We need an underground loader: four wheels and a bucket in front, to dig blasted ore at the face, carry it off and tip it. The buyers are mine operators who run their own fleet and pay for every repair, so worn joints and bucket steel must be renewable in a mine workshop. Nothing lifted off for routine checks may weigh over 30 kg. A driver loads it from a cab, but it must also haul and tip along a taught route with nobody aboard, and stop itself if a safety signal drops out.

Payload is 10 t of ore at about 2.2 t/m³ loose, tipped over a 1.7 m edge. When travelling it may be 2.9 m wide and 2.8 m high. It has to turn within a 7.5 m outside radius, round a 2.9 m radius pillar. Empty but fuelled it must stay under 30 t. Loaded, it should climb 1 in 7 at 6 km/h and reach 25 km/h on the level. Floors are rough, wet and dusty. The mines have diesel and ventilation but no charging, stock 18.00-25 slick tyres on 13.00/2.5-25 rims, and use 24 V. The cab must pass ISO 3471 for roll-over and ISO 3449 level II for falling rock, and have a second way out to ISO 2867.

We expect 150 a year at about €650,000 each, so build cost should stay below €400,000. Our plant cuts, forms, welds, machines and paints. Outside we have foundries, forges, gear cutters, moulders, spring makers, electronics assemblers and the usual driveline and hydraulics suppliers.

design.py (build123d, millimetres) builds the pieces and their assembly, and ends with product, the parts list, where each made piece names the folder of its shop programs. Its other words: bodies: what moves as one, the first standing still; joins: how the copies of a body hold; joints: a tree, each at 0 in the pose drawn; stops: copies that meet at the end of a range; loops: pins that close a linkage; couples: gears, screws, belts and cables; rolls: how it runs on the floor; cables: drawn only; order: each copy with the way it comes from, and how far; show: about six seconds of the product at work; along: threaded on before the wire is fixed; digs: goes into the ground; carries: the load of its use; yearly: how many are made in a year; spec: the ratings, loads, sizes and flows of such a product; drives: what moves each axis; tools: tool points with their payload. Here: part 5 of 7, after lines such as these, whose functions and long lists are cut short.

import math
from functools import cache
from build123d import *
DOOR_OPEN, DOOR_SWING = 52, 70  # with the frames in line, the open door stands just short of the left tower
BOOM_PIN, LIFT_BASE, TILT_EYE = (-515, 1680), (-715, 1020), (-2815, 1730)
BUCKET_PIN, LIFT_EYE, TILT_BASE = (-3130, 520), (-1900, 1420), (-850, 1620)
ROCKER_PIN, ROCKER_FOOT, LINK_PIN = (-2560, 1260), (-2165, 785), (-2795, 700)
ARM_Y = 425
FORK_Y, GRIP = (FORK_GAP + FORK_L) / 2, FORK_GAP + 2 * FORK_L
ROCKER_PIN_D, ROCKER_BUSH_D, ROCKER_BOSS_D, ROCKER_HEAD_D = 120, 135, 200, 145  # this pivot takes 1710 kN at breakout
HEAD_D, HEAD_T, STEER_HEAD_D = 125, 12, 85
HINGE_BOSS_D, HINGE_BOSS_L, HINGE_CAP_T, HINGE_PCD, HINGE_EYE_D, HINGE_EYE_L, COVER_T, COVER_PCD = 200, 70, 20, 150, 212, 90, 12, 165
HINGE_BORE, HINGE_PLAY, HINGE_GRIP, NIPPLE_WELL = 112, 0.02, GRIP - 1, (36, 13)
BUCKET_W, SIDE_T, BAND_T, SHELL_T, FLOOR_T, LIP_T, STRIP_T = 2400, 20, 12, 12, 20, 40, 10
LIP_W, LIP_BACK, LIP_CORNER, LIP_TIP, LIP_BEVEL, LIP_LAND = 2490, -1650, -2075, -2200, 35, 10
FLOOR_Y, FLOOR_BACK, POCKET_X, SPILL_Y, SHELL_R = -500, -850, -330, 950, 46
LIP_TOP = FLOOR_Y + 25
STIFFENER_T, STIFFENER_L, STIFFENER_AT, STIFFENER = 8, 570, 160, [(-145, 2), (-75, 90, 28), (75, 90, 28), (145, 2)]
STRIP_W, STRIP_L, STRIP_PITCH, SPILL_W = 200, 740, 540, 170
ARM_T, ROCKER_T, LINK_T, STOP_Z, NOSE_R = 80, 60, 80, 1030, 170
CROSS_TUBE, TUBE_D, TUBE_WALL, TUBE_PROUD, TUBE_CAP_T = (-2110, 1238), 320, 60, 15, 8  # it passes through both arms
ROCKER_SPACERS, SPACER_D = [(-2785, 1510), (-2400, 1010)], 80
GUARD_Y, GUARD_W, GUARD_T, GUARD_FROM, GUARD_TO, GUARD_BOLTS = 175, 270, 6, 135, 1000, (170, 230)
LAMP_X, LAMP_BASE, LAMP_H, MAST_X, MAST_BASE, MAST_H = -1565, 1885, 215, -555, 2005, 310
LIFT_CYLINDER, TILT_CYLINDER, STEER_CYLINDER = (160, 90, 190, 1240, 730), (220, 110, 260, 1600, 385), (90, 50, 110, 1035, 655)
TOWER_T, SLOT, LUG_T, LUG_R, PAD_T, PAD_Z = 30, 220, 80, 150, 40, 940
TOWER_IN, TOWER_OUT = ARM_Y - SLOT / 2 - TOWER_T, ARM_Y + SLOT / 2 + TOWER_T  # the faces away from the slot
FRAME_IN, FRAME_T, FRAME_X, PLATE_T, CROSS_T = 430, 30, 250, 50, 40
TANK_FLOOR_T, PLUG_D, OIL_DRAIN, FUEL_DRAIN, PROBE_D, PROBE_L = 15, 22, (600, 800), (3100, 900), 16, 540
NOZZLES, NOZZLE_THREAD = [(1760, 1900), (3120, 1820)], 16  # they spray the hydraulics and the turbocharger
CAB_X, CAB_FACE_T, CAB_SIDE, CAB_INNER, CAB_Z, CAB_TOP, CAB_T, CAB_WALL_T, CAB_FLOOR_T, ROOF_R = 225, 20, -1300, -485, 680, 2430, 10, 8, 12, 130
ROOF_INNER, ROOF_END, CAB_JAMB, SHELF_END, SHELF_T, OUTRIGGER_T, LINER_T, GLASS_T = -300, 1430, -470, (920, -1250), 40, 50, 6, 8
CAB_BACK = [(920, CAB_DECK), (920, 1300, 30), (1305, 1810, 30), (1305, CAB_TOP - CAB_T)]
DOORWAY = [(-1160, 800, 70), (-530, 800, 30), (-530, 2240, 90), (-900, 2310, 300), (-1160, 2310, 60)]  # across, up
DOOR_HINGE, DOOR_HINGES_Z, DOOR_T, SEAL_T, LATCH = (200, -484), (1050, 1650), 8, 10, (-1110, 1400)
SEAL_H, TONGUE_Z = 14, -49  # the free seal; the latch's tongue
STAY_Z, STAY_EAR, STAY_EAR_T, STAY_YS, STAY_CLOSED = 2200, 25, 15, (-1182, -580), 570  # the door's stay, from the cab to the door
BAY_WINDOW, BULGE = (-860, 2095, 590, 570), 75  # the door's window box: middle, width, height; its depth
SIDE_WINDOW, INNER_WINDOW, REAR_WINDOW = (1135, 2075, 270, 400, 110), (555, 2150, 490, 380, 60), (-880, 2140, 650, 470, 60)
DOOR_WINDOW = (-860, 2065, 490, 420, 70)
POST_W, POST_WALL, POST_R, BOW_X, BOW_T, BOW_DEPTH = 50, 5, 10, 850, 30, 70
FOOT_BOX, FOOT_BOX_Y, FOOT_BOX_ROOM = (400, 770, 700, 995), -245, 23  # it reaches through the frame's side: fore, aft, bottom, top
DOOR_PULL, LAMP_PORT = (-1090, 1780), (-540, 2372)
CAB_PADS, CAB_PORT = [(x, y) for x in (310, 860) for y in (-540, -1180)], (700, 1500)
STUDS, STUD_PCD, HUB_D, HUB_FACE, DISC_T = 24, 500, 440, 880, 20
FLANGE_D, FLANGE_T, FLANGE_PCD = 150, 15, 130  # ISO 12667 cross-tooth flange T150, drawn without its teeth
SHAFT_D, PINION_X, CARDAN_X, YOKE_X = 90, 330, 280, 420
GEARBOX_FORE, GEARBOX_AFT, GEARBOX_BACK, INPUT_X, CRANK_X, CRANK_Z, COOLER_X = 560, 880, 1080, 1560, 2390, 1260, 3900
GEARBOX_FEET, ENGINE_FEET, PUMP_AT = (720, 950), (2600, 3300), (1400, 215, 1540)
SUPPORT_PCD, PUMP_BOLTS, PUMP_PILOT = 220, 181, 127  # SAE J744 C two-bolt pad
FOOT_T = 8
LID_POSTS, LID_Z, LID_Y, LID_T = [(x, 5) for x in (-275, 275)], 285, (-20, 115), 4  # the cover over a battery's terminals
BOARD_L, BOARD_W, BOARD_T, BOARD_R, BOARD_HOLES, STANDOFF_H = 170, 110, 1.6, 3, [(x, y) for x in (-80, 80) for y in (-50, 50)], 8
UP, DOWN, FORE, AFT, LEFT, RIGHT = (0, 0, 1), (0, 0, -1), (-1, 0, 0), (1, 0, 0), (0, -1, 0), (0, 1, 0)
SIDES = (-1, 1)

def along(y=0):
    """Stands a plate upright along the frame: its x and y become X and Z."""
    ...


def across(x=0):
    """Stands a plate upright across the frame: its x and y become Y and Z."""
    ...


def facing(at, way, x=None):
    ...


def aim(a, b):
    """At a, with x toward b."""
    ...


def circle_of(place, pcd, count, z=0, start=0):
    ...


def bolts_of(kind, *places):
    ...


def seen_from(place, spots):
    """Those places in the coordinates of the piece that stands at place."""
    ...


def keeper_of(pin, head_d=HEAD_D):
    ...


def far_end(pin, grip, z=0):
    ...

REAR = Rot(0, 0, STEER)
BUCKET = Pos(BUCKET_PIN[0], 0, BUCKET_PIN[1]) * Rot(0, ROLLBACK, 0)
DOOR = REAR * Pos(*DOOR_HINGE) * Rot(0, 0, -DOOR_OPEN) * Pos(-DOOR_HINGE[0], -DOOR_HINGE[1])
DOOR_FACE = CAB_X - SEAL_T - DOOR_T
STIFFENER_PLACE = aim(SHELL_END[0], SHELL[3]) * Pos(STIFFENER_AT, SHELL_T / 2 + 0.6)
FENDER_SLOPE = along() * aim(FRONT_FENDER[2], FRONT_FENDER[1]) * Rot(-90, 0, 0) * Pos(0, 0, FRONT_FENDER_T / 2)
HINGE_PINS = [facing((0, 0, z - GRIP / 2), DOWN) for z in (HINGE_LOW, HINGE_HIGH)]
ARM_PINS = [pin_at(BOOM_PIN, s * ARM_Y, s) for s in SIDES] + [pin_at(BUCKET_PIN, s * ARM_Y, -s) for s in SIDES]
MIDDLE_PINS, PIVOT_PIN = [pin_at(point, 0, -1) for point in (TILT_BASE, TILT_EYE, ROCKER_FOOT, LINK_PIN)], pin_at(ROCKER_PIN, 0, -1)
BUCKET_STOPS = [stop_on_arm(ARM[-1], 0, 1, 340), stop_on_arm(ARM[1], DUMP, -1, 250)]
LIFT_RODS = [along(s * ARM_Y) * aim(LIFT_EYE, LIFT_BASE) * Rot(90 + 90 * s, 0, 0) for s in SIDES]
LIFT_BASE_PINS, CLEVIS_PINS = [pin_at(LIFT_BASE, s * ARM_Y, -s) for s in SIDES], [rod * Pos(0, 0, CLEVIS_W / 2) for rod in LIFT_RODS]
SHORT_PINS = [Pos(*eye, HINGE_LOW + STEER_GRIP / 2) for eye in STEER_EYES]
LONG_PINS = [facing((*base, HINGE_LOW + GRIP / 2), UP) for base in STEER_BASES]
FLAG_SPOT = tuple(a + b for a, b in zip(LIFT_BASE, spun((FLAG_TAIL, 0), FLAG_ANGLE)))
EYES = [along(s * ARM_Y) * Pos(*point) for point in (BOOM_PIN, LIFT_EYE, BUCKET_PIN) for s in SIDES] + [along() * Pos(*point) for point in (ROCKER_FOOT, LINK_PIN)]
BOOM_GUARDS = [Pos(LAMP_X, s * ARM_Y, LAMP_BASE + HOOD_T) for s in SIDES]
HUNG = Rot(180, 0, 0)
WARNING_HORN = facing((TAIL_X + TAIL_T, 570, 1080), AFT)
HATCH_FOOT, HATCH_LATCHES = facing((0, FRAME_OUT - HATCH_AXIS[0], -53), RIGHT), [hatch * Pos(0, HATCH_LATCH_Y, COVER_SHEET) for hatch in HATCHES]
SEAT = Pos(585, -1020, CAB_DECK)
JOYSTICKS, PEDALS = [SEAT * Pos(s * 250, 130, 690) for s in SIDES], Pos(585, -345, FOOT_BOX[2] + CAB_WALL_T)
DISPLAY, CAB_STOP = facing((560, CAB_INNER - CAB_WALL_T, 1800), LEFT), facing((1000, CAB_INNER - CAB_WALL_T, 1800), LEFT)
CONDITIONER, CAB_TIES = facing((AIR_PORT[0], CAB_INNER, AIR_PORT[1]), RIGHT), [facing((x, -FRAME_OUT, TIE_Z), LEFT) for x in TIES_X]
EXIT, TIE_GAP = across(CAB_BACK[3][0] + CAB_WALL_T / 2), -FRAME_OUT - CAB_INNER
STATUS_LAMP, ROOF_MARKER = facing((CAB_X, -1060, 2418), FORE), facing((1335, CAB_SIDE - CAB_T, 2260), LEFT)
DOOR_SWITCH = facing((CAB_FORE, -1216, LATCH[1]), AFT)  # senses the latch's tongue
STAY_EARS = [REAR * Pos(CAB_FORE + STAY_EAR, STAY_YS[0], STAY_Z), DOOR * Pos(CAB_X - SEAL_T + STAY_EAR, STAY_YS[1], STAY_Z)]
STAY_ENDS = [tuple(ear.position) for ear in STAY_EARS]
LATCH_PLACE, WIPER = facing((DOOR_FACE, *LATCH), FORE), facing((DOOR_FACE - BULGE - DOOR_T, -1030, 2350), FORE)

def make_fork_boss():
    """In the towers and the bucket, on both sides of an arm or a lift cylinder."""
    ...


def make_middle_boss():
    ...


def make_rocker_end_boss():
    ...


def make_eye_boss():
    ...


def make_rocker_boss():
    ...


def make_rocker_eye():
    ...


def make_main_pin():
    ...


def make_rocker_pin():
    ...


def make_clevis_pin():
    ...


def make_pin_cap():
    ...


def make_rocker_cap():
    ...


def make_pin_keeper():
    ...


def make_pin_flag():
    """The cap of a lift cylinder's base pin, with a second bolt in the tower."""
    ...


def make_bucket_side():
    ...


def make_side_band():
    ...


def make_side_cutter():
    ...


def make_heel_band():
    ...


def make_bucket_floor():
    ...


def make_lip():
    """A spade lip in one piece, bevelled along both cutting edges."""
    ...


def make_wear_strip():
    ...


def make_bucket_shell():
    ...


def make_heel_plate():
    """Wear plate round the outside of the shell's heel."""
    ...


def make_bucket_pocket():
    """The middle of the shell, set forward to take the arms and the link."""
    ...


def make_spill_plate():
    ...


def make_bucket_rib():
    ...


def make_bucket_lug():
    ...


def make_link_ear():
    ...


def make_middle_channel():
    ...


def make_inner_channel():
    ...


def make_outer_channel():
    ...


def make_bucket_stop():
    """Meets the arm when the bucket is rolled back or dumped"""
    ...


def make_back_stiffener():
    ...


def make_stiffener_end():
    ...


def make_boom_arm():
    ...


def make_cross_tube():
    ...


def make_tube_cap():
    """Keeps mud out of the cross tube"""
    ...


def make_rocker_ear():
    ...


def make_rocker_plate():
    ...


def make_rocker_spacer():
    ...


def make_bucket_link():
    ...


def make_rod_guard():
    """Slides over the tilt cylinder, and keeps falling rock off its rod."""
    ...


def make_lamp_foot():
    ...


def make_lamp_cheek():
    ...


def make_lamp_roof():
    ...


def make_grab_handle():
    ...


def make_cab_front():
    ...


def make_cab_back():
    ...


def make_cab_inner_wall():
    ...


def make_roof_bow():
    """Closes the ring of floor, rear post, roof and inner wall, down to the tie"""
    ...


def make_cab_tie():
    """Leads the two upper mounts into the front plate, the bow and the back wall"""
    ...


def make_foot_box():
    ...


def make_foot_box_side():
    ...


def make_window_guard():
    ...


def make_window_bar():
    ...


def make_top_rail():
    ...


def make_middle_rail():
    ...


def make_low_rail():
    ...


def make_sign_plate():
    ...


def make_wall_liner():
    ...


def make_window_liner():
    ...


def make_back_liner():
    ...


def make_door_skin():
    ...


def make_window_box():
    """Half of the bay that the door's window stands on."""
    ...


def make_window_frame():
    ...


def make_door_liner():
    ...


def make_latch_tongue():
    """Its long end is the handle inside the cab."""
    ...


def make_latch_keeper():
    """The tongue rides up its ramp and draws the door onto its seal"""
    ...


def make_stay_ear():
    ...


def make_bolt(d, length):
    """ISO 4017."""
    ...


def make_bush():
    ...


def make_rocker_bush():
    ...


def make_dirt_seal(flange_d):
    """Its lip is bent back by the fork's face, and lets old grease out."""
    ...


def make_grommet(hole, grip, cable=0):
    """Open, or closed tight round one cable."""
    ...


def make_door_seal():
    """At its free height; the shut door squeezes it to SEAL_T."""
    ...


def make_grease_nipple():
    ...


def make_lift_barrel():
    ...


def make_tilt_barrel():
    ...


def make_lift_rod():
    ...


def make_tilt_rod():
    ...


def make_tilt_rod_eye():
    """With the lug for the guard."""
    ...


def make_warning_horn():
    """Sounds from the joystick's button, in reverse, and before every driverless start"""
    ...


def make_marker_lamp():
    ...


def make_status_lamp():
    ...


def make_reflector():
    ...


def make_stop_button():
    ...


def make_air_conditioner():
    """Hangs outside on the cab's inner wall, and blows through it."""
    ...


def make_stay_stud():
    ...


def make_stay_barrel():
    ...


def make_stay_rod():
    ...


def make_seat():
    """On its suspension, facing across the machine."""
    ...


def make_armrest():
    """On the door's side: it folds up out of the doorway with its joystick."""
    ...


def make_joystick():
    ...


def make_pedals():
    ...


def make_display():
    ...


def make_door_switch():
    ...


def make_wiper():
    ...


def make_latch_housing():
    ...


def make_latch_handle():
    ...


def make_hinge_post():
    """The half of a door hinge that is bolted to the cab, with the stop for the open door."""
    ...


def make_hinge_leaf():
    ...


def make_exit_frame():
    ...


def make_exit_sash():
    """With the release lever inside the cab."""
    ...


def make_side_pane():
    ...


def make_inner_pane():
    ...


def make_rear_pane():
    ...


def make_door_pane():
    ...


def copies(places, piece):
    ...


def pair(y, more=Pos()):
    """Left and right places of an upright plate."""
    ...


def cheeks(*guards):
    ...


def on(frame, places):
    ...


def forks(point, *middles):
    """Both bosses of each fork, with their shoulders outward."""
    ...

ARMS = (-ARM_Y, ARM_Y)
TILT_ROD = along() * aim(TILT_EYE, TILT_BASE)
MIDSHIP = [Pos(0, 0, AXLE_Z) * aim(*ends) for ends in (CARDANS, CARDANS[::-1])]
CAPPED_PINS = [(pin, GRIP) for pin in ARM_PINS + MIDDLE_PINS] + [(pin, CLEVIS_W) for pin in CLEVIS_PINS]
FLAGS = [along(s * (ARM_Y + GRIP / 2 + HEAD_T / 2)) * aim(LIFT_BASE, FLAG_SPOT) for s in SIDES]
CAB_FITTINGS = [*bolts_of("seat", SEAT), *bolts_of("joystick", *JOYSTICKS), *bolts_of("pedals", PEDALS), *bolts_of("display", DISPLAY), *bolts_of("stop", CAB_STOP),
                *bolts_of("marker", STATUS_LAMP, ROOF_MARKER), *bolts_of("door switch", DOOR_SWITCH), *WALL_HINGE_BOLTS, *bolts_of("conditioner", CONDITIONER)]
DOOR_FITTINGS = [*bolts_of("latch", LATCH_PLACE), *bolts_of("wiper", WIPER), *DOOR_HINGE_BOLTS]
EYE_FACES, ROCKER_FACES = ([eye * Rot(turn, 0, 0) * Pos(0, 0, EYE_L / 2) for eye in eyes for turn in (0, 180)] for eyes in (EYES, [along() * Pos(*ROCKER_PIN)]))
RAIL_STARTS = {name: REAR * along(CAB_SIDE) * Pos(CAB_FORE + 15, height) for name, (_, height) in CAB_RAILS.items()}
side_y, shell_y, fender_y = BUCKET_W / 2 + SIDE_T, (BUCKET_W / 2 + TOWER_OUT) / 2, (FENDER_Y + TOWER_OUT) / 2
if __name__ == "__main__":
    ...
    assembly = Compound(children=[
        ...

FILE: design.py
        REAR * make_cab_back(),  # Cab back-1
        REAR * along(CAB_INNER - CAB_WALL_T / 2) * make_cab_inner_wall(),  # Cab inner wall-1
        REAR * across(BOW_X) * make_roof_bow(),  # Roof bow-1
        REAR * along(CAB_INNER - CAB_WALL_T) * make_cab_tie(),  # Cab tie-1
        REAR * make_foot_box(),  # Foot box-1
        *copies([REAR * across(x) for x in (FOOT_BOX[0], FOOT_BOX[1] - CAB_WALL_T)], make_foot_box_side()),  # Foot box side
        REAR * across(CAB_X + CAB_FACE_T / 2) * make_cab_front(),  # Cab front-1
        REAR * along(CAB_SIDE - CAB_T / 2) * make_window_guard(),  # Window guard-1
        *copies([REAR * along(CAB_SIDE - CAB_T) * Pos(960, z) for z in (2180, 2030)], make_window_bar()),  # Window bar
        RAIL_STARTS["top"] * make_top_rail(),  # Top rail-1
        RAIL_STARTS["middle"] * make_middle_rail(),  # Middle rail-1
        RAIL_STARTS["low"] * make_low_rail(),  # Low rail-1
        REAR * Pos(CAB_X, -1230, 1850) * Rot(0, 0, 180) * along() * make_grab_handle(),  # Grab handle-1
        REAR * along(DOORWAY[0][0] + CAB_WALL_T) * Pos(0, LATCH[1]) * make_latch_keeper(),  # Latch keeper-1
        STAY_EARS[0] * make_stay_ear(),  # Stay ear-1
        # cab trim
        REAR * facing((CAB_PORT[0], CAB_INNER - CAB_WALL_T - LINER_T, CAB_PORT[1]), LEFT) * make_grommet(100, CAB_WALL_T + LINER_T, 16),  # Cab grommet-1
        REAR * along(CAB_SIDE) * make_sign_plate(),  # Sign plate-1
        *copies([start * Pos(8, 0, 10) for start in RAIL_STARTS.values()], make_reflector()),  # Reflector
        REAR * along(CAB_SIDE + CAB_T + GLASS_T) * make_side_pane(),  # Side pane-1
        REAR * along(CAB_INNER + GLASS_T) * make_inner_pane(),  # Inner pane-1
        REAR * EXIT * make_exit_frame(),  # Exit frame-1
        REAR * EXIT * make_exit_sash(),  # Exit sash-1
        REAR * EXIT * Pos(0, 0, FOOT_T + 6.2) * make_rear_pane(),  # Rear pane-1
        REAR * CONDITIONER * make_air_conditioner(),  # Air conditioner-1
        REAR * along(CAB_INNER - CAB_WALL_T) * make_wall_liner(),  # Wall liner-1
        REAR * along(CAB_INNER - CAB_WALL_T) * make_window_liner(),  # Window liner-1
        *copies([REAR * along(-845) * aim(a, b) * Pos(math.dist(a[:2], b[:2]) / 2, CAB_WALL_T / 2) * Rot(-90, 0, 0) * Rot(0, 0, 90) for a, b in zip(CAB_BACK[:2], CAB_BACK[1:])], make_back_liner()),  # Back liner
        REAR * PEDALS * make_pedals(),  # Pedals-1
        REAR * DISPLAY * make_display(),  # Display-1
        REAR * CAB_STOP * make_stop_button(),  # Stop button-2
        REAR * DOOR_SWITCH * make_door_switch(),  # Door switch-1
        REAR * SEAT * make_seat(),  # Seat-1
        REAR * SEAT * make_armrest(),  # Armrest-1
        *copies(on(REAR, JOYSTICKS), make_joystick()),  # Joystick
        REAR * STATUS_LAMP * make_status_lamp(),  # Status lamp-1
        REAR * ROOF_MARKER * make_marker_lamp(),  # Marker lamp-2
        *copies([REAR * Pos(*DOOR_HINGE, z) for z in DOOR_HINGES_Z], make_hinge_post()),  # Door hinge post
        *copies(on(REAR, CAB_FITTINGS), make_bolt(8, 16)),  # Bolt M8x16
        # door
        DOOR * across(DOOR_FACE) * make_door_skin(),  # Door skin-1
        *copies([DOOR * across(DOOR_FACE - BULGE / 2) * Pos(*BAY_WINDOW[:2]) * Rot(0, 0, turn) for turn in (0, 180)], make_window_box()),  # Window box
        DOOR * across(DOOR_FACE - BULGE - DOOR_T) * make_window_frame(),  # Window frame-1
        STAY_EARS[1] * make_stay_ear(),  # Stay ear-2
        DOOR * Pos(CAB_X - SEAL_T, *DOOR_PULL) * make_grab_handle(),  # Grab handle-2
        *copies(STAY_EARS, make_stay_stud()),  # Stay stud
        Pos(0, 0, STAY_Z) * aim(*STAY_ENDS) * make_stay_barrel(),  # Stay barrel-1
        Pos(0, 0, STAY_Z) * aim(*STAY_ENDS[::-1]) * make_stay_rod(),  # Stay rod-1
        DOOR * across(DOOR_FACE - BULGE - DOOR_T - GLASS_T) * make_door_pane(),  # Door pane-1
        DOOR * across(CAB_X - SEAL_T) * make_door_seal(),  # Door seal-1
        DOOR * across(CAB_X - SEAL_T) * make_door_liner(),  # Door liner-1
        DOOR * WIPER * make_wiper(),  # Wiper-1
        DOOR * LATCH_PLACE * make_latch_housing(),  # Latch housing-1
        *copies([DOOR * Pos(*DOOR_HINGE, z) for z in DOOR_HINGES_Z], make_hinge_leaf()),  # Door hinge leaf
        *copies(on(DOOR, DOOR_FITTINGS), make_bolt(8, 16)),  # Bolt M8x16
        DOOR * LATCH_PLACE * make_latch_handle(),  # Latch handle-1
        DOOR * LATCH_PLACE * Pos(0, 0, TONGUE_Z) * make_latch_tongue(),  # Latch tongue-1
        DOOR * LATCH_PLACE * Pos(0, 0, TONGUE_Z) * HUNG * make_bolt(8, 16),  # Bolt M8x16
        # the hatches' latches
        *copies(on(REAR, HATCH_LATCHES), make_latch_housing()),  # Latch housing
        *copies(on(REAR, HATCH_LATCHES), make_latch_handle()),  # Latch handle
        *copies([REAR * latch * Pos(0, 0, TONGUE_Z) for latch in HATCH_LATCHES], make_latch_tongue()),  # Latch tongue
        *copies(on(REAR, bolts_of("latch", *HATCH_LATCHES) + [latch * Pos(0, 0, TONGUE_Z) * HUNG for latch in HATCH_LATCHES]), make_bolt(8, 16)),  # Bolt M8x16
        # boom
        *copies(pair(ARM_Y), make_boom_arm()),  # Boom arm
        along() * Pos(*CROSS_TUBE) * make_cross_tube(),  # Cross tube-1
        *copies([facing((CROSS_TUBE[0], s * (ARM_Y + ARM_T / 2 + TUBE_PROUD), CROSS_TUBE[1]), (0, s, 0)) for s in SIDES], make_tube_cap()),  # Tube cap
        along() * make_rocker_ear(),  # Rocker ear-1
        *copies(EYES[:6], make_eye_boss()),  # Eye boss
        along() * Pos(*ROCKER_PIN) * make_rocker_eye(),  # Rocker eye-1
        *copies(BOOM_GUARDS, make_lamp_foot()),  # Lamp foot
        *copies(cheeks(*BOOM_GUARDS), make_lamp_cheek()),  # Lamp cheek
        *copies([guard * Pos(0, 0, LAMP_H) for guard in BOOM_GUARDS], make_lamp_roof()),  # Lamp roof
        # rocker
        *copies(pair(FORK_Y), make_rocker_plate()),  # Rocker plate
        *copies([along() * Pos(*spot) for spot in ROCKER_SPACERS], make_rocker_spacer()),  # Rocker spacer
        *copies(forks(TILT_EYE, 0) + forks(ROCKER_FOOT, 0), make_rocker_end_boss()),  # Rocker end boss
        *copies(forks(ROCKER_PIN, 0), make_rocker_boss()),  # Rocker boss

        *copies([keeper_of(pin) for pin in MIDDLE_PINS[1:3]] + [keeper_of(PIVOT_PIN, ROCKER_HEAD_D)], make_pin_keeper()),  # Pin keeper
        # link
        along() * make_bucket_link(),  # Bucket link-1
        *copies(EYES[6:], make_eye_boss()),  # Eye boss
        # bucket
        BUCKET * Pos(0, 0, FLOOR_Y) * make_bucket_floor(),  # Bucket floor-1
        BUCKET * Pos(0, 0, LIP_TOP - LIP_T) * make_lip(),  # Lip-1
        BUCKET * along() * make_bucket_pocket(),  # Bucket pocket-1
        *copies(on(BUCKET, pair(TOWER_OUT - TOWER_T / 2)), make_bucket_rib()),  # Bucket rib
        *copies(on(BUCKET, pair(shell_y)), make_bucket_shell()),  # Bucket shell
        *copies(on(BUCKET, pair(shell_y)), make_heel_plate()),  # Heel plate
        *copies(on(BUCKET, pair(side_y - SIDE_T / 2)), make_bucket_side()),  # Bucket side
        *copies(on(BUCKET, pair(side_y + BAND_T / 2)), make_side_band()),  # Side band
        *copies(on(BUCKET, pair(side_y + 1.5 * BAND_T)), make_side_cutter()),  # Side cutter
        *copies(on(BUCKET, pair(side_y + STRIP_T / 2)), make_heel_band()),  # Heel band
        BUCKET * Pos(0, 0, SPILL_Y + SHELL_T / 2) * make_spill_plate(),  # Spill plate-1
        *copies([BUCKET * Pos((LIP_BACK + FLOOR_BACK) / 2, k * STRIP_PITCH, FLOOR_Y - (FLOOR_T + STRIP_T) / 2) for k in range(-2, 3)], make_wear_strip()),  # Wear strip
        *copies(on(BUCKET, pair(TOWER_OUT + STIFFENER_L / 2, STIFFENER_PLACE)), make_back_stiffener()),  # Back stiffener
        *copies(on(BUCKET, pair(TOWER_OUT + STIFFENER_L + STIFFENER_T / 2, STIFFENER_PLACE)), make_stiffener_end()),  # Stiffener end
        *copies(on(BUCKET, pair(TOWER_IN + TOWER_T / 2)), make_bucket_lug()),  # Bucket lug
        *copies(on(BUCKET, pair(FORK_Y)), make_link_ear()),  # Link ear
        *copies(forks(BUCKET_PIN, *ARMS), make_fork_boss()),  # Fork boss
        *copies(forks(LINK_PIN, 0), make_middle_boss()),  # Middle boss
        BUCKET * along() * make_middle_channel(),  # Middle channel-1
        *copies(on(BUCKET, pair((TOWER_IN + FORK_Y + TOWER_T / 2) / 2)), make_inner_channel()),  # Inner channel
        *copies(on(BUCKET, pair(ARM_Y)), make_outer_channel()),  # Outer channel
        *copies([BUCKET * place for stop in BUCKET_STOPS for place in pair(ARM_Y, stop)], make_bucket_stop()),  # Bucket stop
        *copies([keeper_of(pin) for pin in ARM_PINS[2:] + MIDDLE_PINS[3:]], make_pin_keeper()),  # Pin keeper
        *copies(ROCKER_FACES, make_rocker_bush()),  # Rocker bush
        *copies(ROCKER_FACES, make_dirt_seal(ROCKER_HEAD_D)),  # Rocker seal
        PIVOT_PIN * make_rocker_pin(),  # Rocker pin-1
        far_end(PIVOT_PIN, GRIP) * make_rocker_cap(),  # Rocker cap-1
        far_end(PIVOT_PIN, GRIP, HEAD_T) * make_bolt(20, 40),  # Bolt M20x40
        PIVOT_PIN * Pos(0, 0, HEAD_T) * make_grease_nipple(),  # Grease nipple
        # cylinders and pins
        *copies(EYE_FACES, make_bush()),  # Bush
        *copies(EYE_FACES, make_dirt_seal(HEAD_D)),  # Dirt seal
        *copies([along(y) * aim(LIFT_BASE, LIFT_EYE) for y in ARMS], make_lift_barrel()),  # Lift barrel
        *copies(LIFT_RODS, make_lift_rod()),  # Lift rod
        along() * aim(TILT_BASE, TILT_EYE) * make_tilt_barrel(),  # Tilt barrel-1
        TILT_ROD * make_tilt_rod(),  # Tilt rod-1
        TILT_ROD * make_tilt_rod_eye(),  # Tilt rod eye-1
        TILT_ROD * Pos(0, GUARD_Y) * Rot(-90, 0, 0) * make_rod_guard(),  # Rod guard-1
        *copies([TILT_ROD * facing((x, GUARD_Y + GUARD_T, 0), RIGHT) for x in GUARD_BOLTS], make_bolt(12, 30)),  # Bolt M12x30
        *copies(ARM_PINS + MIDDLE_PINS + LIFT_BASE_PINS, make_main_pin()),  # Main pin
        *copies(CLEVIS_PINS, make_clevis_pin()),  # Clevis pin
        *copies([far_end(*pin) for pin in CAPPED_PINS], make_pin_cap()),  # Pin cap
        *copies(FLAGS, make_pin_flag()),  # Pin flag
        *copies([far_end(*pin, HEAD_T) for pin in CAPPED_PINS + [(pin, GRIP) for pin in LIFT_BASE_PINS]], make_bolt(20, 40)),  # Bolt M20x40
        *copies([facing((FLAG_SPOT[0], s * (ARM_Y + GRIP / 2 + HEAD_T), FLAG_SPOT[1]), (0, s, 0)) for s in SIDES], make_bolt(12, 40)),  # Bolt M12x40
        *copies([pin * Pos(0, 0, HEAD_T) for pin in ARM_PINS + MIDDLE_PINS + LIFT_BASE_PINS + CLEVIS_PINS + SHORT_PINS + LONG_PINS], make_grease_nipple()),  # Grease nipple
        *copies([REAR * pin * Pos(0, 0, HINGE_CAP_T - NIPPLE_WELL[1]) for pin in HINGE_PINS], make_grease_nipple()),  # Grease nipple
        # horn
        REAR * WARNING_HORN * make_warning_horn(),  # Warning horn-1
        *copies(on(REAR, bolts_of("horn", WARNING_HORN)), make_bolt(8, 16)),  # Bolt M8x16
    ])


# ================================================================ the product
def each(name, first, last=None):
    return [f"{name}-{k}" for k in range(first, (last or first) + 1)]


def made(material, finish, *names):
    return {name: {"folder": name.lower().replace(" ", "_"), "material": material, "finish": finish} for name in names}


def unit(name, finish, parts, material="steel"):
    """The parts of one bought unit, with their masses in kg."""
    return {part: {"bought": name, "finish": finish, "material": material, "grams": kg * 1000} for part, kg in parts.items()}


def threads(d, pitch, places, length, male=False):
    return [{"male": male, "d": d, "pitch": pitch, "from": tuple(p.position), "to": tuple((p * Pos(0, 0, -length)).position)} for p in places]


def flange_threads(*places):
    return threads(12, 1.75, [hole for place in places for hole in circle_of(place, FLANGE_PCD, 4, 0, 45)], FLANGE_T)


def spot(frame, *point):
    return tuple((frame * Pos(*point)).position)


def way(frame, direction):
    return tuple((frame * Pos(*direction)).position - frame.position)


def hinge(name, base, moves, at, axis, **more):
    return {"name": name, "type": "hinge", "on": base, "moves": moves, "at": at, "axis": axis, **more}


def upright(point, y=0):
    return point[0], y, point[1]


def cylinder(name, base, pin, eye, axis, sizes, **more):
    """The barrel's swing and the rod's stroke."""
    length = math.dist(pin, eye)
    return [hinge(f"{name} barrel", base, f"{name} barrel", pin, axis),
            {"name": f"{name} rod", "type": "slide", "on": f"{name} barrel", "moves": f"{name} rod", "at": pin, "axis": tuple((Vector(eye) - Vector(pin)).normalized()),
             "range": [sizes[3] - length, sizes[3] + sizes[4] - length], **more}]


def put(names, direction, travel):
    return {"put": names, "from": direction, "travel": travel}


def steer_in(names, *moves):
    """A way in of several straight moves, listed from the piece's place outward."""
    return {"put": names, "path": [[c * length for c in direction] for direction, length in moves]}


def lead(d, finish, *runs, room=math.inf):
    """A cable or hose. Each run is clipped to one body, and bends round four diameters at its corners, or within room; between two runs it hangs free.

    Runs on the rear frame, cradle, armrest and door are in their coordinates. Clips, plugs and hose fittings are not drawn
    """
    through = []
    for body, *corners in runs:
        frame = {"rear frame": REAR, "cradle": REAR, "armrest": REAR, "door": DOOR}.get(body, Pos())
        legs = [(Vector(a), Vector(b), (Vector(b) - Vector(a)).normalized()) for a, b in zip(corners, corners[1:])]
        backs = [0, *(min(room, 4 * d * math.tan(math.radians(a[2].get_angle(b[2])) / 2)) for a, b in zip(legs, legs[1:])), 0]
        for (a, b, toward), start, end in zip(legs, backs, backs[1:]):
            straight = (b - a).length - start - end
            ends = [a + toward * start, b - toward * end] if straight > 1 else [a + (b - a) * (start / (start + end))]
            through += [[body, spot(frame, *point), way(frame, toward)] for point in ends]
    return {"d": d, "finish": finish, "through": through}


R_FORE, R_AFT, R_LEFT, R_RIGHT = (way(REAR, direction) for direction in (FORE, AFT, LEFT, RIGHT))
D_OUT, D_IN, B_UP, B_DOWN, SLOPE_UP, ROD_UP = way(DOOR, FORE), way(DOOR, AFT), way(BUCKET, UP), way(BUCKET, DOWN), way(FENDER_SLOPE, UP), way(TILT_ROD, RIGHT)
MID_WAY, MID_SIDE = way(MIDSHIP[0], AFT), way(MIDSHIP[0], RIGHT)
STAY_WAY = tuple((Vector(STAY_ENDS[1]) - Vector(STAY_ENDS[0])).normalized())
HANDS = ("left", "right")
S355, WEAR, PIN_STEEL, YELLOW, BLACK = "structural steel S355", "wear steel 450 HB", "alloy steel 42CrMo4", "#e2b310 paint", "#1c1d20 paint"
AXLE = "planetary drive axle 26.4:1 with locking differential and spring-applied wet disc brakes"
GEARBOX = "powershift gearbox, 4 speeds each way, with torque converter, drop box, shift controller and output speed sensor"
STAY = "gas spring 10/22, 100 N, with a locking tube"
LIFT_RAM, TILT_RAM, STEER_RAM = (f"hydraulic cylinder {sizes[0]}/{sizes[1]} x {sizes[4]}, 224 bar{more}" for sizes, more in (
    (LIFT_CYLINDER, ", with load-holding valve and position sensor"), (TILT_CYLINDER, ", with load-holding valve and position sensor"), (STEER_CYLINDER, ", cushioned at both ends")))

PIECES = {
    **made(S355, YELLOW, "Left tower plate", "Inner tower plate", "Right tower plate", "Front belly", "Front bulkhead", "Tower back", "Axle pad", "Boom stop",
           "Front deck", "Lower lug", "Steering ear", "Spine plate", "Upper lug", "Hinge eye", "Fork boss", "Flag spacer", "Left fender", "Right fender", "Fender rim",
           "Pump shelf", "Handrail", "Mast post", "Lamp foot", "Mast cheek", "Mast roof", "Sensor arm", "Lock lug", "Pin keeper", "Left frame side", "Right frame side",
           "Tail side", "Lower hinge plate", "Upper hinge plate", "Hinge web", "Keel", "Rear bulkhead", "Cross member", "Hinge boss", "Steering boss", "Tail floor",
           "Tail plate", "Rear fender", "Rear fender rim", "Left tail wall", "Right tail wall", "Fuel tank wall", "Left deck", "Right deck", "Wall plate", "Bumper",
           "Rub rail", "Tow eye", "Mount bracket", "Standpipe", "Tank floor", "Tank wall", "Tank top", "Suction spigot", "Return spigot", "Fuel spigot", "Hose tray",
           "Cab shelf", "Outrigger", "Filter screen", "Lamp roof", "Scanner roof", "Cradle end", "Cradle pad", "Cradle boss", "Front cover", "Engine hood",
           "Hinge cap", "Cab floor", "Cab shell", "Cab post", "Cab back", "Cab inner wall", "Cab front", "Window guard", "Window bar", "Top rail", "Middle rail",
           "Low rail", "Grab handle", "Latch keeper", "Stay ear", "Door skin", "Window box", "Window frame", "Boom arm", "Cross tube", "Rocker ear", "Eye boss",
           "Rocker eye", "Lamp cheek", "Rocker plate", "Rocker spacer", "Rocker boss", "Bucket link", "Bucket pocket", "Bucket rib", "Bucket shell", "Bucket side",
           "Side band", "Spill plate", "Back stiffener", "Stiffener end", "Bucket lug", "Link ear", "Middle channel", "Inner channel", "Outer channel", "Bucket stop",
           "Rod guard", "Pin flag", "Middle boss", "Rocker end boss", "Tube cap", "Shelf gusset", "Prop lug", "Steering stop", "Hose bracket", "Baffle", "Cover ring", "Tank cover",
           "Engine hatch", "Hatch keeper", "Roof bow", "Cab tie", "Foot box", "Foot box side"),
    **made(S355, BLACK, "Step", "Tail step", "Hose post", "Battery cover"),
    **made(S355, "blackened steel", "Bearing spacer"),
    **made(S355, "zinc steel", "Bearing cover", "Mount sleeve", "Mount washer", "Steering cap", "Cab sleeve", "Latch tongue", "Rocker cap", "Pin cap", "Tie sleeve",
           "Marker post"),
    **made("aluminium 5052-H32", "aluminium", "Marker bar", "Upper type plate", "Lower type plate"),
    **made("rubber NR", "black rubber", "Fender edge", "Rubber pad", "Rebound pad", "Tie pad"),
    **made("rubber NBR", "black rubber", "Cover gasket"),
    **made(PIN_STEEL, "zinc steel", "Trunnion", "Lock pin", "Hinge pin", "Steering eye pin", "Steering base pin", "Rocker pin", "Main pin", "Clevis pin"),
    **made(S355, "#c0281e paint", "Lock bar", "Boom prop"),
    **made("aluminium 6061-T6", "aluminium", "Driver base", "Driver cover"),
    **made("FR4", "green", "Driver board"),
    **made("aluminium 5052-H32", "#2f4670 paint", "Sign plate"),
    **made("rubber EPDM", "black rubber", "Wall liner", "Window liner", "Back liner", "Door liner"),
    **made(WEAR, YELLOW, "Bucket floor", "Lip", "Side cutter", "Heel band", "Heel plate", "Wear strip"),
    **made(S355, YELLOW, "Axle deck"),
    # all bolts and screws are of class 10.9 and set with thread locker, which the names don't say
    **{f"Bolt M{d}x{length}": {"bought": f"ISO4017 M{d}x{length}"}
       for d, lengths in {8: (16, 20, 35), 10: (30,), 12: (30, 40), 16: (40, 60), 20: (40, 50, 70, 90, 100), 24: (80,)}.items() for length in lengths},
    **{f"Screw M{d}x{length}": {"bought": f"ISO4762 M{d}x{length}"} for d, length in ((3, 6), (5, 50))},
    **unit("wheel nut M22 x 1.5 with collar", "blackened steel", {"Wheel nut": 0.13}),
    **unit("button-head grease nipple M16 x 1.5, DIN 3404", "zinc steel", {"Grease nipple": 0.035}),
    **unit("hexagon standoff M3 x 8, male and female", "brass", {"Standoff": 0.002}, "brass"),
    **unit("sealed keyed board socket, 35 ways of 8 A, IP67, with flange seal", "black plastic", {"Driver socket": 0.06}, "PBT-GF30"),
    **unit("screw plug M22 x 1.5, DIN 908, with sealing ring", "zinc steel", {"Drain plug": 0.05}),
    **unit("clevis pin 20 x 160 with hole, ISO 2341 B", "zinc steel", {"Prop pin": 0.42}),
    "Spring clip": {"bought": "R-clip 4 mm, for 16 to 20 mm pin, DIN11024, zinc-plated", "finish": "zinc steel", "material": "spring steel", "grams": 18, "flexible": True},
    **unit("spherical plain bearing GE 90 ES-2RS, 90 x 130 x 60", "steel", {"Hinge bearing outer ring": 1.5, "Hinge bearing inner ring": 1.3}),
    **unit("shim ring 90 x 110 x 2, DIN 988, chosen to take up the end play", "steel", {"Shim": 0.025}),
    **unit("flanged bush 120 x 135 x 55, hardened steel with grease grooves", "steel", {"Rocker bush": 1.65}),
    **unit("flanged bush 90 x 100 x 55, hardened steel with grease grooves", "steel", {"Bush": 0.85}),
    **unit("axial dirt seal 125 x 141 x 6, NBR", "black rubber", {"Dirt seal": 0.015}, "rubber NBR"),
    **unit("axial dirt seal 145 x 161 x 6, NBR", "black rubber", {"Rocker seal": 0.018}, "rubber NBR"),
    **unit("sealing strip 20 x 21, EPDM foam, self-adhesive", "black rubber", {"Cooler seal": 0.15}, "foam"),
    **unit("flanged bush 180 x 200 x 65, bronze with graphite plugs", "bronze", {"Trunnion bush": 4.4}, "phosphor bronze"),
    **unit("O-ring 194 x 2, NBR", "black rubber", {"Box seal": 0.003}, "rubber NBR"),
    **unit("hollow D seal 12 x 14, EPDM foam, self-adhesive", "black rubber", {"Door seal": 0.25}, "foam"),
    **unit("collar grommet for a 100 hole, 30 long", "black rubber", {"Frame grommet": 0.06}, "rubber EPDM"),
    **unit("sealing grommet for a 100 hole and a 16 cable, 14 long", "black rubber", {"Cab grommet": 0.15}, "rubber EPDM"),
    **unit("collar grommet for a 40 hole, 8 long", "black rubber", {"Hood grommet": 0.01}, "rubber EPDM"),
    **unit(LIFT_RAM, YELLOW, {"Lift barrel": 105}), **unit(LIFT_RAM, "chrome", {"Lift rod": 75}),
    **unit(TILT_RAM, YELLOW, {"Tilt barrel": 205, "Tilt rod eye": 42}), **unit(TILT_RAM, "chrome", {"Tilt rod": 110}),
    **unit(STEER_RAM, BLACK, {"Steering barrel": 30}), **unit(STEER_RAM, "chrome", {"Steering rod": 19}),
    **unit("wheel: tyre 18.00-25 L-5S on a five-piece rim 13.00/2.5-25", "#3a3c42 paint", {"Rim": 185}),
    **unit("wheel: tyre 18.00-25 L-5S on a five-piece rim 13.00/2.5-25", "black rubber", {"Tyre": 510}, "rubber"),
    **unit(AXLE, "#4b4f5a paint", {"Axle housing": 440, "Spindle": 105, "Hub": 190}),
    **unit(AXLE, "steel", {"Brake pack": 60, "Ring gear": 35, "Hub bearing cone": 4.2, "Hub bearing cup": 2.2, "Planet": 7, "Differential": 150, "Pinion": 8}),
    **unit("cardan shaft with support bearing, 8 kNm", BLACK, {"Front shaft": 36, "Support bearing": 11}),
    **unit("telescopic cardan shaft, 8 kNm", BLACK, {"Front yoke": 6, "Cardan cross": 1.4, "Slip tube": 12, "Slip shaft": 9, "Rear yoke": 9}),
    **unit("short cardan shaft with slip joint, 8 kNm", BLACK, {"Rear shaft": 15, "Rear shaft end": 11}), **unit("cardan shaft, 3 kNm", BLACK, {"Engine shaft": 27}),
    **unit(GEARBOX, "#55595e paint", {"Transmission": 470, "Transmission input": 170, "Transmission output": 50}, "cast iron"),
    **unit("diesel motor, 9 l inline six, 186 kW at 2000 rpm, with fan, lagged exhaust and turbocharger, 24 V starter and 140 A alternator", "#33363b paint", {"Engine": 640, "Crankshaft": 150}, "cast iron"),
    **unit("cooler for water, converter oil and hydraulic oil", BLACK, {"Cooler": 150}, "aluminium"),
    **unit("tandem hydraulic pump 110 + 40 cm3, 224 bar, SAE C", BLACK, {"Pump": 38}, "cast iron"),
    **unit("in-tank return filter 10 um, 400 l/min, with bypass and flange seal", "aluminium", {"Oil filter": 5}, "aluminium"),
    **unit("proportional valve bank for lift and tilt with relief valves, 24 V 1.2 A coils", "zinc steel", {"Boom valve": 70}, "cast iron"),
    **unit("proportional valve bank for steering and brakes with relief and charging valves, 24 V 1.2 A coils", "zinc steel", {"Steering valve": 26}, "cast iron"),
    **unit("brake accumulator 6 l in its clamp", BLACK, {"Accumulator": 19}),
    **unit("air filter with pre-cleaner", "black plastic", {"Air filter": 24}, "PP"), **unit("air filter with pre-cleaner", "grey plastic", {"Filter lid": 1.5}, "PP"),
    **unit("silencer with oxidation catalyst", "stainless steel", {"Silencer": 38}, "stainless steel"), **unit("filler with strainer, breather and flange seal", BLACK, {"Filler": 1.8}),
    **unit("grease pump 24 V 40 W, 2 l", "stainless steel", {"Grease pump": 7}), **unit("progressive grease divider", BLACK, {"Grease divider": 2.5}),
    **unit("fire extinguisher 6 kg with vehicle bracket", "#8e1c2a paint", {"Extinguisher": 9.5}),
    **unit("fire extinguisher 6 kg with vehicle bracket", BLACK, {"Extinguisher bracket": 4.5}),
    **unit("battery 12 V 180 Ah in its tray", "black plastic", {"Battery": 52}, "PP"), **unit("clamp-on terminal fuse 500 A", "copper", {"Battery fuse": 0.15}, "copper"),
    **unit("covered holder with two bolt-down fuses, 175 A and 150 A", "black plastic", {"Power fuses": 0.4}, "PA6"),
    **unit("lockable main switch 24 V 500 A", "black plastic", {"Main switch": 0.6}, "PA6"),
    **unit("fuse box 24 V with two-channel stop relay", "black plastic", {"Fuse box": 2.2}, "PA6"),
    **unit("safety radio receiver 24 V 5 W, two relay outputs that open on a stop or a lost signal", "#25282d paint", {"Safety radio": 0.6}, "aluminium"),
    **unit("flanged fuel shut-off valve 24 V 10 W, normally closed", "zinc steel", {"Fuel valve": 0.8}),
    **unit("level sender 24 V, 540 long, with flange seal", "stainless steel", {"Level sender": 0.6}, "stainless steel"),
    **unit("fire suppression unit, 11 kg of powder, with heat-sensing line and 24 V release and engine stop contact", "#8e1c2a paint", {"Fire unit": 24}),
    **unit("bulkhead powder nozzle M16 with blow-off cap", "brass", {"Fire nozzle": 0.1}, "brass"),
    **unit("cab air conditioner, heater and pressuriser 24 V 900 W, 120 m3/h of filtered air", BLACK, {"Air conditioner": 34}, "aluminium"),
    **unit("emergency exit window 650 x 470, side-hung, with seal, release lever and friction hinge", BLACK, {"Exit frame": 1.2, "Exit sash": 2}, "aluminium"),
    **unit("stop hinge with detent, 110 degrees, one leaf to weld on", YELLOW, {"Hatch hinge post": 0.8, "Hatch hinge leaf": 0.35}),
    **unit("reflector 80 x 40, self-adhesive", "#f0d040 plastic", {"Reflector": 0.015}, "acrylic"),
    **unit("sealed input and output module 24 V 10 A, CAN", "black plastic", {"Front module": 0.5}, "PA6"),
    **unit("rugged navigation computer 24 V 60 W with inertial unit, CAN and 802.11 radio", "aluminium", {"Computer": 4}, "aluminium"),
    **unit("laser scanner 24 V 10 W, 35 m", "#25282d paint", {"Scanner": 1.3}, "aluminium"), **unit("camera 24 V 4 W, IP69K", BLACK, {"Camera": 0.4}, "aluminium"),
    **unit("whip antenna 2.4 GHz", "white plastic", {"Antenna": 0.4}, "PA6"), **unit("non-contact angle sensor 24 V, CAN", "zinc steel", {"Angle sensor": 0.4}, "aluminium"),
    **unit("position marker 28 x 4, a potted magnet", "black plastic", {"Angle magnet": 0.012}, "PA6"),
    **unit("LED work lamp 24 V 40 W", "#25282d paint", {"Work lamp": 1.1}, "aluminium"), **unit("LED work lamp 24 V 40 W", "white plastic", {"Lamp lens": 0.04}, "PC"),
    **unit("LED tail and reversing lamp 24 V 25 W", "white plastic", {"Tail lamp": 0.6}, "PC"), **unit("LED marker lamp 24 V 2 W", "#e0a040 plastic", {"Marker lamp": 0.15}, "PC"),
    **unit("LED status lamp 24 V 3 W", "#8fb8a0 plastic", {"Status lamp": 0.15}, "PC"),
    **unit("horn and reversing alarm 24 V 20 W, 112 dB(A), CAN", "black plastic", {"Warning horn": 0.5}, "PA6"),
    **unit("emergency stop station, twist release, 2 NC", "#c0281e plastic", {"Stop button": 0.3}, "PC"),
    **unit("door proximity switch 24 V", "black plastic", {"Door switch": 0.08}, "PA6"),
    **unit("suspension seat with retracting lap belt, ISO 6683, and armrests, one folding on a friction hinge", "black plastic", {"Seat": 45, "Armrest": 3}),
    **unit("joystick 24 V, CAN", "black plastic", {"Joystick": 0.7}, "PA6"),
    **unit("pedal unit 24 V, CAN", BLACK, {"Pedals": 3}, "aluminium"), **unit("display 24 V 10 W", "black plastic", {"Display": 1.6}, "PC"),
    **unit("wiper 24 V 30 W", "#c8ccd0 paint", {"Wiper": 1.2}, "aluminium"),
    **unit("quarter-turn door handle with detents", BLACK, {"Latch housing": 0.5, "Latch handle": 0.5}),
    **unit(STAY, BLACK, {"Stay barrel": 0.45}), **unit(STAY, "chrome", {"Stay rod": 0.18}), **unit("shoulder screw 10 x 10, M8, ISO 7379, 12.9", "blackened steel", {"Stay stud": 0.02}),
    **unit(f"bolt-on stop hinge, {DOOR_SWING} degrees", YELLOW, {"Door hinge post": 0.6, "Door hinge leaf": 0.5}),
    **{name: {"bought": f"laminated safety glass {sizes[2] + 30} x {sizes[3] + 30} x {GLASS_T}", "finish": "clear", "material": "glass"} for name, sizes in (
        ("Side pane", SIDE_WINDOW), ("Inner pane", INNER_WINDOW), ("Rear pane", REAR_WINDOW), ("Door pane", DOOR_WINDOW))},
}
BOUGHT_THREADS = {
    "Wheel nut": threads(22, 1.5, [Pos(0, 0, 26)], 26), "Hub": threads(22, 1.5, circle_of(Pos(), STUD_PCD, STUDS, HUB_FACE + 54), 44, True),
    "Grease nipple": threads(16, 1.5, [Pos()], 10, True), "Drain plug": threads(PLUG_D, 1.5, [Pos()], 14, True),
    "Fire nozzle": threads(NOZZLE_THREAD, 2, [Pos()], FRAME_T, True), "Battery": threads(8, 1.25, [Pos(*post, LID_Z) for post in LID_POSTS], 18),
    "Standoff": threads(3, 0.5, [Pos()], 6, True) + threads(3, 0.5, [Pos(0, 0, STANDOFF_H)], 6),
    "Pinion": flange_threads(facing((PINION_X, 0, 0), AFT)), "Front shaft": flange_threads(facing((-YOKE_X, 0, 0), AFT)),
    "Transmission output": flange_threads(facing((GEARBOX_FORE, 0, 0), FORE), facing((GEARBOX_AFT, 0, 0), AFT)),
    "Transmission input": flange_threads(facing((INPUT_X, 0, 0), AFT)), "Crankshaft": flange_threads(facing((CRANK_X, 0, 0), FORE)),
    "Transmission": threads(16, 2, [facing(PUMP_AT, AFT) * Pos(s * PUMP_BOLTS / 2, 0) for s in SIDES], 32),
    "Tilt rod eye": threads(12, 1.75, [facing((x, GUARD_Y, 0), RIGHT) for x in GUARD_BOLTS], 32),
    **{name: threads(8, 1.25, seen_from(SEAT, [bolt * Pos(0, 0, -FOOT_T) for bolt in bolts_of("joystick", stick)]), 16) for name, stick in zip(("Armrest", "Seat"), JOYSTICKS)},
    "Latch handle": threads(8, 1.25, [Pos(0, 0, TONGUE_Z + 0.5) * HUNG], 19), "Stay stud": threads(8, 1.25, [Pos(0, 0, -2.8)], 10.2, True),
}

BODIES = {
    "front frame": ["Left tower plate-1", "Inner tower plate-1", "Inner tower plate-2", "Right tower plate-1", "Front belly-1", "Front bulkhead-1", "Tower back-1",
        "Tower back-2", "Axle pad-1", "Axle pad-2", "Boom stop-1", "Boom stop-2", "Front deck-1", "Lower lug-1", *each("Steering ear", 1, 4), "Spine plate-1",
        "Spine plate-2", "Upper lug-1", "Hinge eye-1", "Hinge eye-2", *each("Fork boss", 1, 8), "Middle boss-1", "Middle boss-2", "Flag spacer-1", "Flag spacer-2",
        "Left fender-1", "Right fender-1", "Fender rim-1", "Fender rim-2", "Pump shelf-1", "Shelf gusset-1", "Handrail-1", "Mast post-1", "Lamp foot-1", "Mast cheek-1",
        "Mast cheek-2", "Mast roof-1", "Sensor arm-1", "Lock lug-1", *each("Prop lug", 1, 4), *each("Pin keeper", 1, 7), "Hinge bearing outer ring-1",
        "Hinge bearing outer ring-2", "Bearing cover-1", "Bearing cover-2", *each("Bolt M10x30", 1, 12), "Axle housing-1", "Spindle-1", "Spindle-2", "Brake pack-1",
        "Brake pack-2", "Ring gear-1", "Ring gear-2", *each("Hub bearing cone", 1, 4), *each("Bolt M24x80", 1, 8), "Support bearing-1", *each("Bolt M12x40", 1, 4),
        "Bolt M12x40-29", "Bolt M12x40-30", "Boom valve-1", "Front module-1", "Grease divider-1", "Grease pump-1", "Extinguisher bracket-1", "Extinguisher-1",
        "Upper type plate-1", "Lower type plate-1", "Boom prop-1", "Prop pin-1", "Prop pin-2", "Spring clip-1", "Spring clip-2", "Camera-1", "Fender edge-1",
        "Fender edge-2", *each("Bolt M8x20", 1, 10), "Angle sensor-1", "Work lamp-3", "Lamp lens-3", *each("Bolt M8x16", 1, 20), "Steering eye pin-1",
        "Steering eye pin-2", "Steering cap-1", "Steering cap-2", "Bolt M20x40-1", "Bolt M20x40-2", "Bolt M20x40-6", "Bolt M20x40-7", "Bolt M20x40-10", "Bolt M20x40-16",
        "Bolt M20x40-17", "Main pin-1", "Main pin-2", "Main pin-5", "Main pin-9", "Main pin-10", "Pin cap-1", "Pin cap-2", "Pin cap-5", "Pin flag-1", "Pin flag-2",
        "Grease nipple-2", "Grease nipple-3", "Grease nipple-6", "Grease nipple-10", "Grease nipple-11", "Grease nipple-14", "Grease nipple-15"],
    "rear frame": ["Hinge bearing inner ring-1", "Hinge bearing inner ring-2", *each("Bearing spacer", 1, 4), *each("Shim", 1, 4), "Work lamp-4", "Lamp lens-4",
        "Left frame side-1", "Right frame side-1", "Tail side-1", "Tail side-2", "Lower hinge plate-1", "Lower hinge plate-2", "Upper hinge plate-1",
        "Upper hinge plate-2", "Hinge web-1", "Hinge web-2", "Steering stop-1", "Steering stop-2", "Keel-1", "Rear bulkhead-1", "Cross member-1", "Cross member-2",
        "Axle deck-1", *each("Hinge boss", 1, 4), *each("Steering boss", 1, 4), "Tail floor-1", "Tail plate-1", "Rear fender-1", "Rear fender-2", "Rear fender rim-1",
        "Rear fender rim-2", "Left tail wall-1", "Right tail wall-1", "Fuel tank wall-1", "Fuel tank wall-2", "Baffle-1", "Left deck-1", "Right deck-1", "Wall plate-1",
        "Bumper-1", "Rub rail-1", "Rub rail-2", "Tow eye-1", *each("Mount bracket", 1, 10), "Standpipe-1", "Tank floor-1", "Tank wall-1", "Tank top-1", "Cover ring-1",
        "Suction spigot-1", "Return spigot-1", "Fuel spigot-1", *each("Lock lug", 2, 4), "Pin keeper-8", "Pin keeper-9", "Hose tray-1", "Hose post-1", "Hose bracket-1",
        "Hatch keeper-1", "Hatch keeper-2", "Cab shelf-1", "Outrigger-1", "Step-1", "Tail step-1", "Filter screen-1", "Filter screen-2", *each("Mast cheek", 3, 6),
        "Lamp roof-1", "Scanner roof-1", "Trunnion-1", "Trunnion-2", *each("Bolt M16x60", 1, 16), *each("Rubber pad", 1, 16), *each("Mount sleeve", 1, 12),
        "Transmission-1", "Engine-1", "Cooler-1", "Cooler seal-1", *each("Rebound pad", 1, 18), *each("Mount washer", 1, 18), *each("Bolt M20x90", 1, 12), "Pump-1",
        "Bolt M16x40-1", "Bolt M16x40-2", "Oil filter-1", "Cover gasket-1", "Cover gasket-2", "Tank cover-1", "Tank cover-2", *each("Bolt M8x20", 11, 30),
        "Drain plug-1", "Drain plug-2", "Level sender-1", "Level sender-2", "Fuel valve-1", "Fire unit-1", "Fire nozzle-1", "Fire nozzle-2", "Lock bar-1", "Lock pin-1",
        "Lock pin-2", "Spring clip-3", "Spring clip-4", *each("Frame grommet", 1, 3), "Steering valve-1", "Accumulator-1", "Accumulator-2", "Computer-1", "Fuse box-1",
        "Battery-1", "Battery-2", "Battery fuse-1", "Battery fuse-2", "Battery cover-1", "Battery cover-2", "Power fuses-1", "Main switch-1", "Air filter-1",
        "Filter lid-1", "Silencer-1", "Filler-1", "Filler-2", "Antenna-1", "Tail lamp-1", "Tail lamp-2", "Stop button-1", "Stop button-2", "Marker lamp-1",
        "Marker lamp-2", "Driver base-1", *each("Standoff", 1, 4), "Driver board-1", "Driver socket-1", *each("Screw M3x6", 1, 4), "Box seal-1", "Driver cover-1",
        *each("Screw M5x50", 1, 4), "Front cover-1", "Front cover-2", *each("Hatch hinge post", 1, 4), "Engine hood-1", "Hood grommet-1", "Hood grommet-2",
        "Safety radio-1", *each("Bolt M10x30", 13, 26), "Scanner-1", "Scanner-2", "Camera-2", "Camera-3", *each("Bolt M8x16", 25, 114), *each("Bolt M8x16", 117, 138),
        "Hinge pin-1", "Hinge pin-2", "Hinge cap-1", "Hinge cap-2", *each("Bolt M12x40", 5, 28), "Bolt M20x50-1", "Bolt M20x50-2", "Marker post-1", "Marker post-2",
        "Marker bar-1", "Bolt M8x35-1", "Bolt M8x35-2", "Angle magnet-1", "Steering base pin-1", "Steering base pin-2", "Steering cap-3", "Steering cap-4",
        "Bolt M20x40-3", "Bolt M20x40-4", *each("Cab sleeve", 1, 4), "Tie pad-1", "Tie pad-2", "Tie sleeve-1", "Tie sleeve-2", *each("Bolt M20x70", 1, 4),
        "Bolt M20x100-1", "Bolt M20x100-2", "Cab floor-1", "Cab shell-1", "Cab post-1", "Cab post-2", "Cab back-1", "Cab inner wall-1", "Roof bow-1", "Cab tie-1",
        "Foot box-1", "Foot box side-1", "Foot box side-2", "Cab front-1", "Window guard-1", "Window bar-1", "Window bar-2", "Top rail-1", "Middle rail-1", "Low rail-1",
        "Grab handle-1", "Latch keeper-1", "Stay ear-1", "Cab grommet-1", "Sign plate-1", *each("Reflector", 1, 3), "Side pane-1", "Inner pane-1", "Exit frame-1",
        "Air conditioner-1", "Wall liner-1", "Window liner-1", "Back liner-1", "Back liner-2", "Pedals-1", "Display-1", "Door switch-1", "Seat-1", "Joystick-2",
        "Status lamp-1", "Door hinge post-1", "Door hinge post-2", "Stay stud-1", *each("Grease nipple", 16, 19), "Warning horn-1", *each("Bolt M8x16", 154, 155)],
    "cradle": ["Axle housing-2", "Spindle-3", "Spindle-4", "Brake pack-3", "Brake pack-4", "Ring gear-3", "Ring gear-4", *each("Hub bearing cone", 5, 8),
        *each("Bolt M24x80", 9, 16), "Cradle end-1", "Cradle end-2", "Cradle pad-1", "Cradle pad-2", "Cradle boss-1", "Cradle boss-2", "Trunnion bush-1",
        "Trunnion bush-2"],
    "front left wheel": ["Hub bearing cup-1", "Hub bearing cup-2", "Hub-1", *each("Planet", 1, 3), "Rim-1", "Tyre-1", *each("Wheel nut", 1, 24)],
    "front right wheel": ["Hub bearing cup-3", "Hub bearing cup-4", "Hub-2", *each("Planet", 4, 6), "Rim-2", "Tyre-2", *each("Wheel nut", 25, 48)],
    "rear left wheel": ["Hub bearing cup-5", "Hub bearing cup-6", "Hub-3", *each("Planet", 7, 9), "Rim-3", "Tyre-3", *each("Wheel nut", 49, 72)],
    "rear right wheel": ["Hub bearing cup-7", "Hub bearing cup-8", "Hub-4", *each("Planet", 10, 12), "Rim-4", "Tyre-4", *each("Wheel nut", 73, 96)],
    "front differential": ["Differential-1"],
    "rear differential": ["Differential-2"],
    "front shaft": ["Pinion-1", "Front shaft-1", "Front yoke-1", *each("Bolt M12x30", 1, 8)],
    "rear shaft": ["Pinion-2", "Rear yoke-1", "Rear shaft-1", "Rear shaft end-1", *each("Bolt M12x30", 9, 20), "Transmission output-1"],
    "front cross": ["Cardan cross-1"],
    "rear cross": ["Cardan cross-2"],
    "slip tube": ["Slip tube-1"],
    "slip shaft": ["Slip shaft-1"],
    "engine shaft": ["Engine shaft-1", *each("Bolt M12x30", 21, 28), "Transmission input-1", "Crankshaft-1"],
    "boom": ["Work lamp-1", "Work lamp-2", "Lamp lens-1", "Lamp lens-2", *each("Bolt M8x16", 21, 24), "Boom arm-1", "Boom arm-2", "Cross tube-1", "Tube cap-1",
        "Tube cap-2", "Rocker ear-1", *each("Eye boss", 1, 6), "Rocker eye-1", "Lamp foot-2", "Lamp foot-3", *each("Lamp cheek", 1, 4), "Lamp roof-2", "Lamp roof-3",
        "Rocker bush-1", "Rocker bush-2", "Rocker seal-1", "Rocker seal-2", *each("Bush", 1, 12), *each("Dirt seal", 1, 12)],
    "left steering barrel": ["Steering barrel-1"],
    "right steering barrel": ["Steering barrel-2"],
    "left steering rod": ["Steering rod-1"],
    "right steering rod": ["Steering rod-2"],
    "door": ["Door skin-1", "Window box-1", "Window box-2", "Window frame-1", "Stay ear-2", "Grab handle-2", "Stay stud-2", "Door pane-1", "Door seal-1", "Door liner-1",
        "Wiper-1", "Latch housing-1", "Door hinge leaf-1", "Door hinge leaf-2", *each("Bolt M8x16", 139, 146)],
    "stay barrel": ["Stay barrel-1"],
    "stay rod": ["Stay rod-1"],
    "latch": ["Latch handle-1", "Latch tongue-1", "Bolt M8x16-147"],
    "rocker": ["Rocker plate-1", "Rocker plate-2", "Rocker spacer-1", "Rocker spacer-2", *each("Rocker end boss", 1, 4), "Rocker boss-1", "Rocker boss-2",
        *each("Pin keeper", 10, 12), "Rocker pin-1", "Rocker cap-1", "Bolt M20x40-5", "Bolt M20x40-11", "Bolt M20x40-12", "Grease nipple-1", "Grease nipple-7",
        "Grease nipple-8", "Main pin-6", "Main pin-7", "Pin cap-6", "Pin cap-7"],
    "link": ["Bucket link-1", "Eye boss-7", "Eye boss-8", *each("Bush", 13, 16), *each("Dirt seal", 13, 16)],
    "bucket": ["Bucket floor-1", "Lip-1", "Bucket pocket-1", "Bucket rib-1", "Bucket rib-2", "Bucket shell-1", "Bucket shell-2", "Heel plate-1", "Heel plate-2",
        "Bucket side-1", "Bucket side-2", "Side band-1", "Side band-2", "Side cutter-1", "Side cutter-2", "Heel band-1", "Heel band-2", "Spill plate-1",
        *each("Wear strip", 1, 5), "Back stiffener-1", "Back stiffener-2", "Stiffener end-1", "Stiffener end-2", "Bucket lug-1", "Bucket lug-2", "Link ear-1",
        "Link ear-2", *each("Fork boss", 9, 12), "Middle boss-3", "Middle boss-4", "Middle channel-1", "Inner channel-1", "Inner channel-2", "Outer channel-1",
        "Outer channel-2", *each("Bucket stop", 1, 4), *each("Pin keeper", 13, 15), "Main pin-3", "Main pin-4", "Main pin-8", "Pin cap-3", "Pin cap-4", "Pin cap-8",
        "Bolt M20x40-8", "Bolt M20x40-9", "Bolt M20x40-13", "Grease nipple-4", "Grease nipple-5", "Grease nipple-9"],
    "left lift barrel": ["Lift barrel-1"],
    "right lift barrel": ["Lift barrel-2"],
    "left lift rod": ["Lift rod-1", "Clevis pin-1", "Pin cap-9", "Bolt M20x40-14", "Grease nipple-12"],
    "right lift rod": ["Lift rod-2", "Clevis pin-2", "Pin cap-10", "Bolt M20x40-15", "Grease nipple-13"],
    "tilt barrel": ["Tilt barrel-1"],
    "tilt rod": ["Tilt rod-1", "Tilt rod eye-1", "Rod guard-1", "Bolt M12x30-29", "Bolt M12x30-30"],
    "exit": ["Exit sash-1", "Rear pane-1"],
    "armrest": ["Armrest-1", "Joystick-1", "Bolt M8x16-115", "Bolt M8x16-116"],
    "front hatch": ["Engine hatch-1", "Hatch hinge leaf-1", "Hatch hinge leaf-2", "Latch housing-2", "Bolt M8x16-148", "Bolt M8x16-149"],
    "front hatch latch": ["Latch handle-2", "Latch tongue-2", "Bolt M8x16-152"],
    "rear hatch": ["Engine hatch-2", "Hatch hinge leaf-3", "Hatch hinge leaf-4", "Latch housing-3", "Bolt M8x16-150", "Bolt M8x16-151"],
    "rear hatch latch": ["Latch handle-3", "Latch tongue-3", "Bolt M8x16-153"],
}
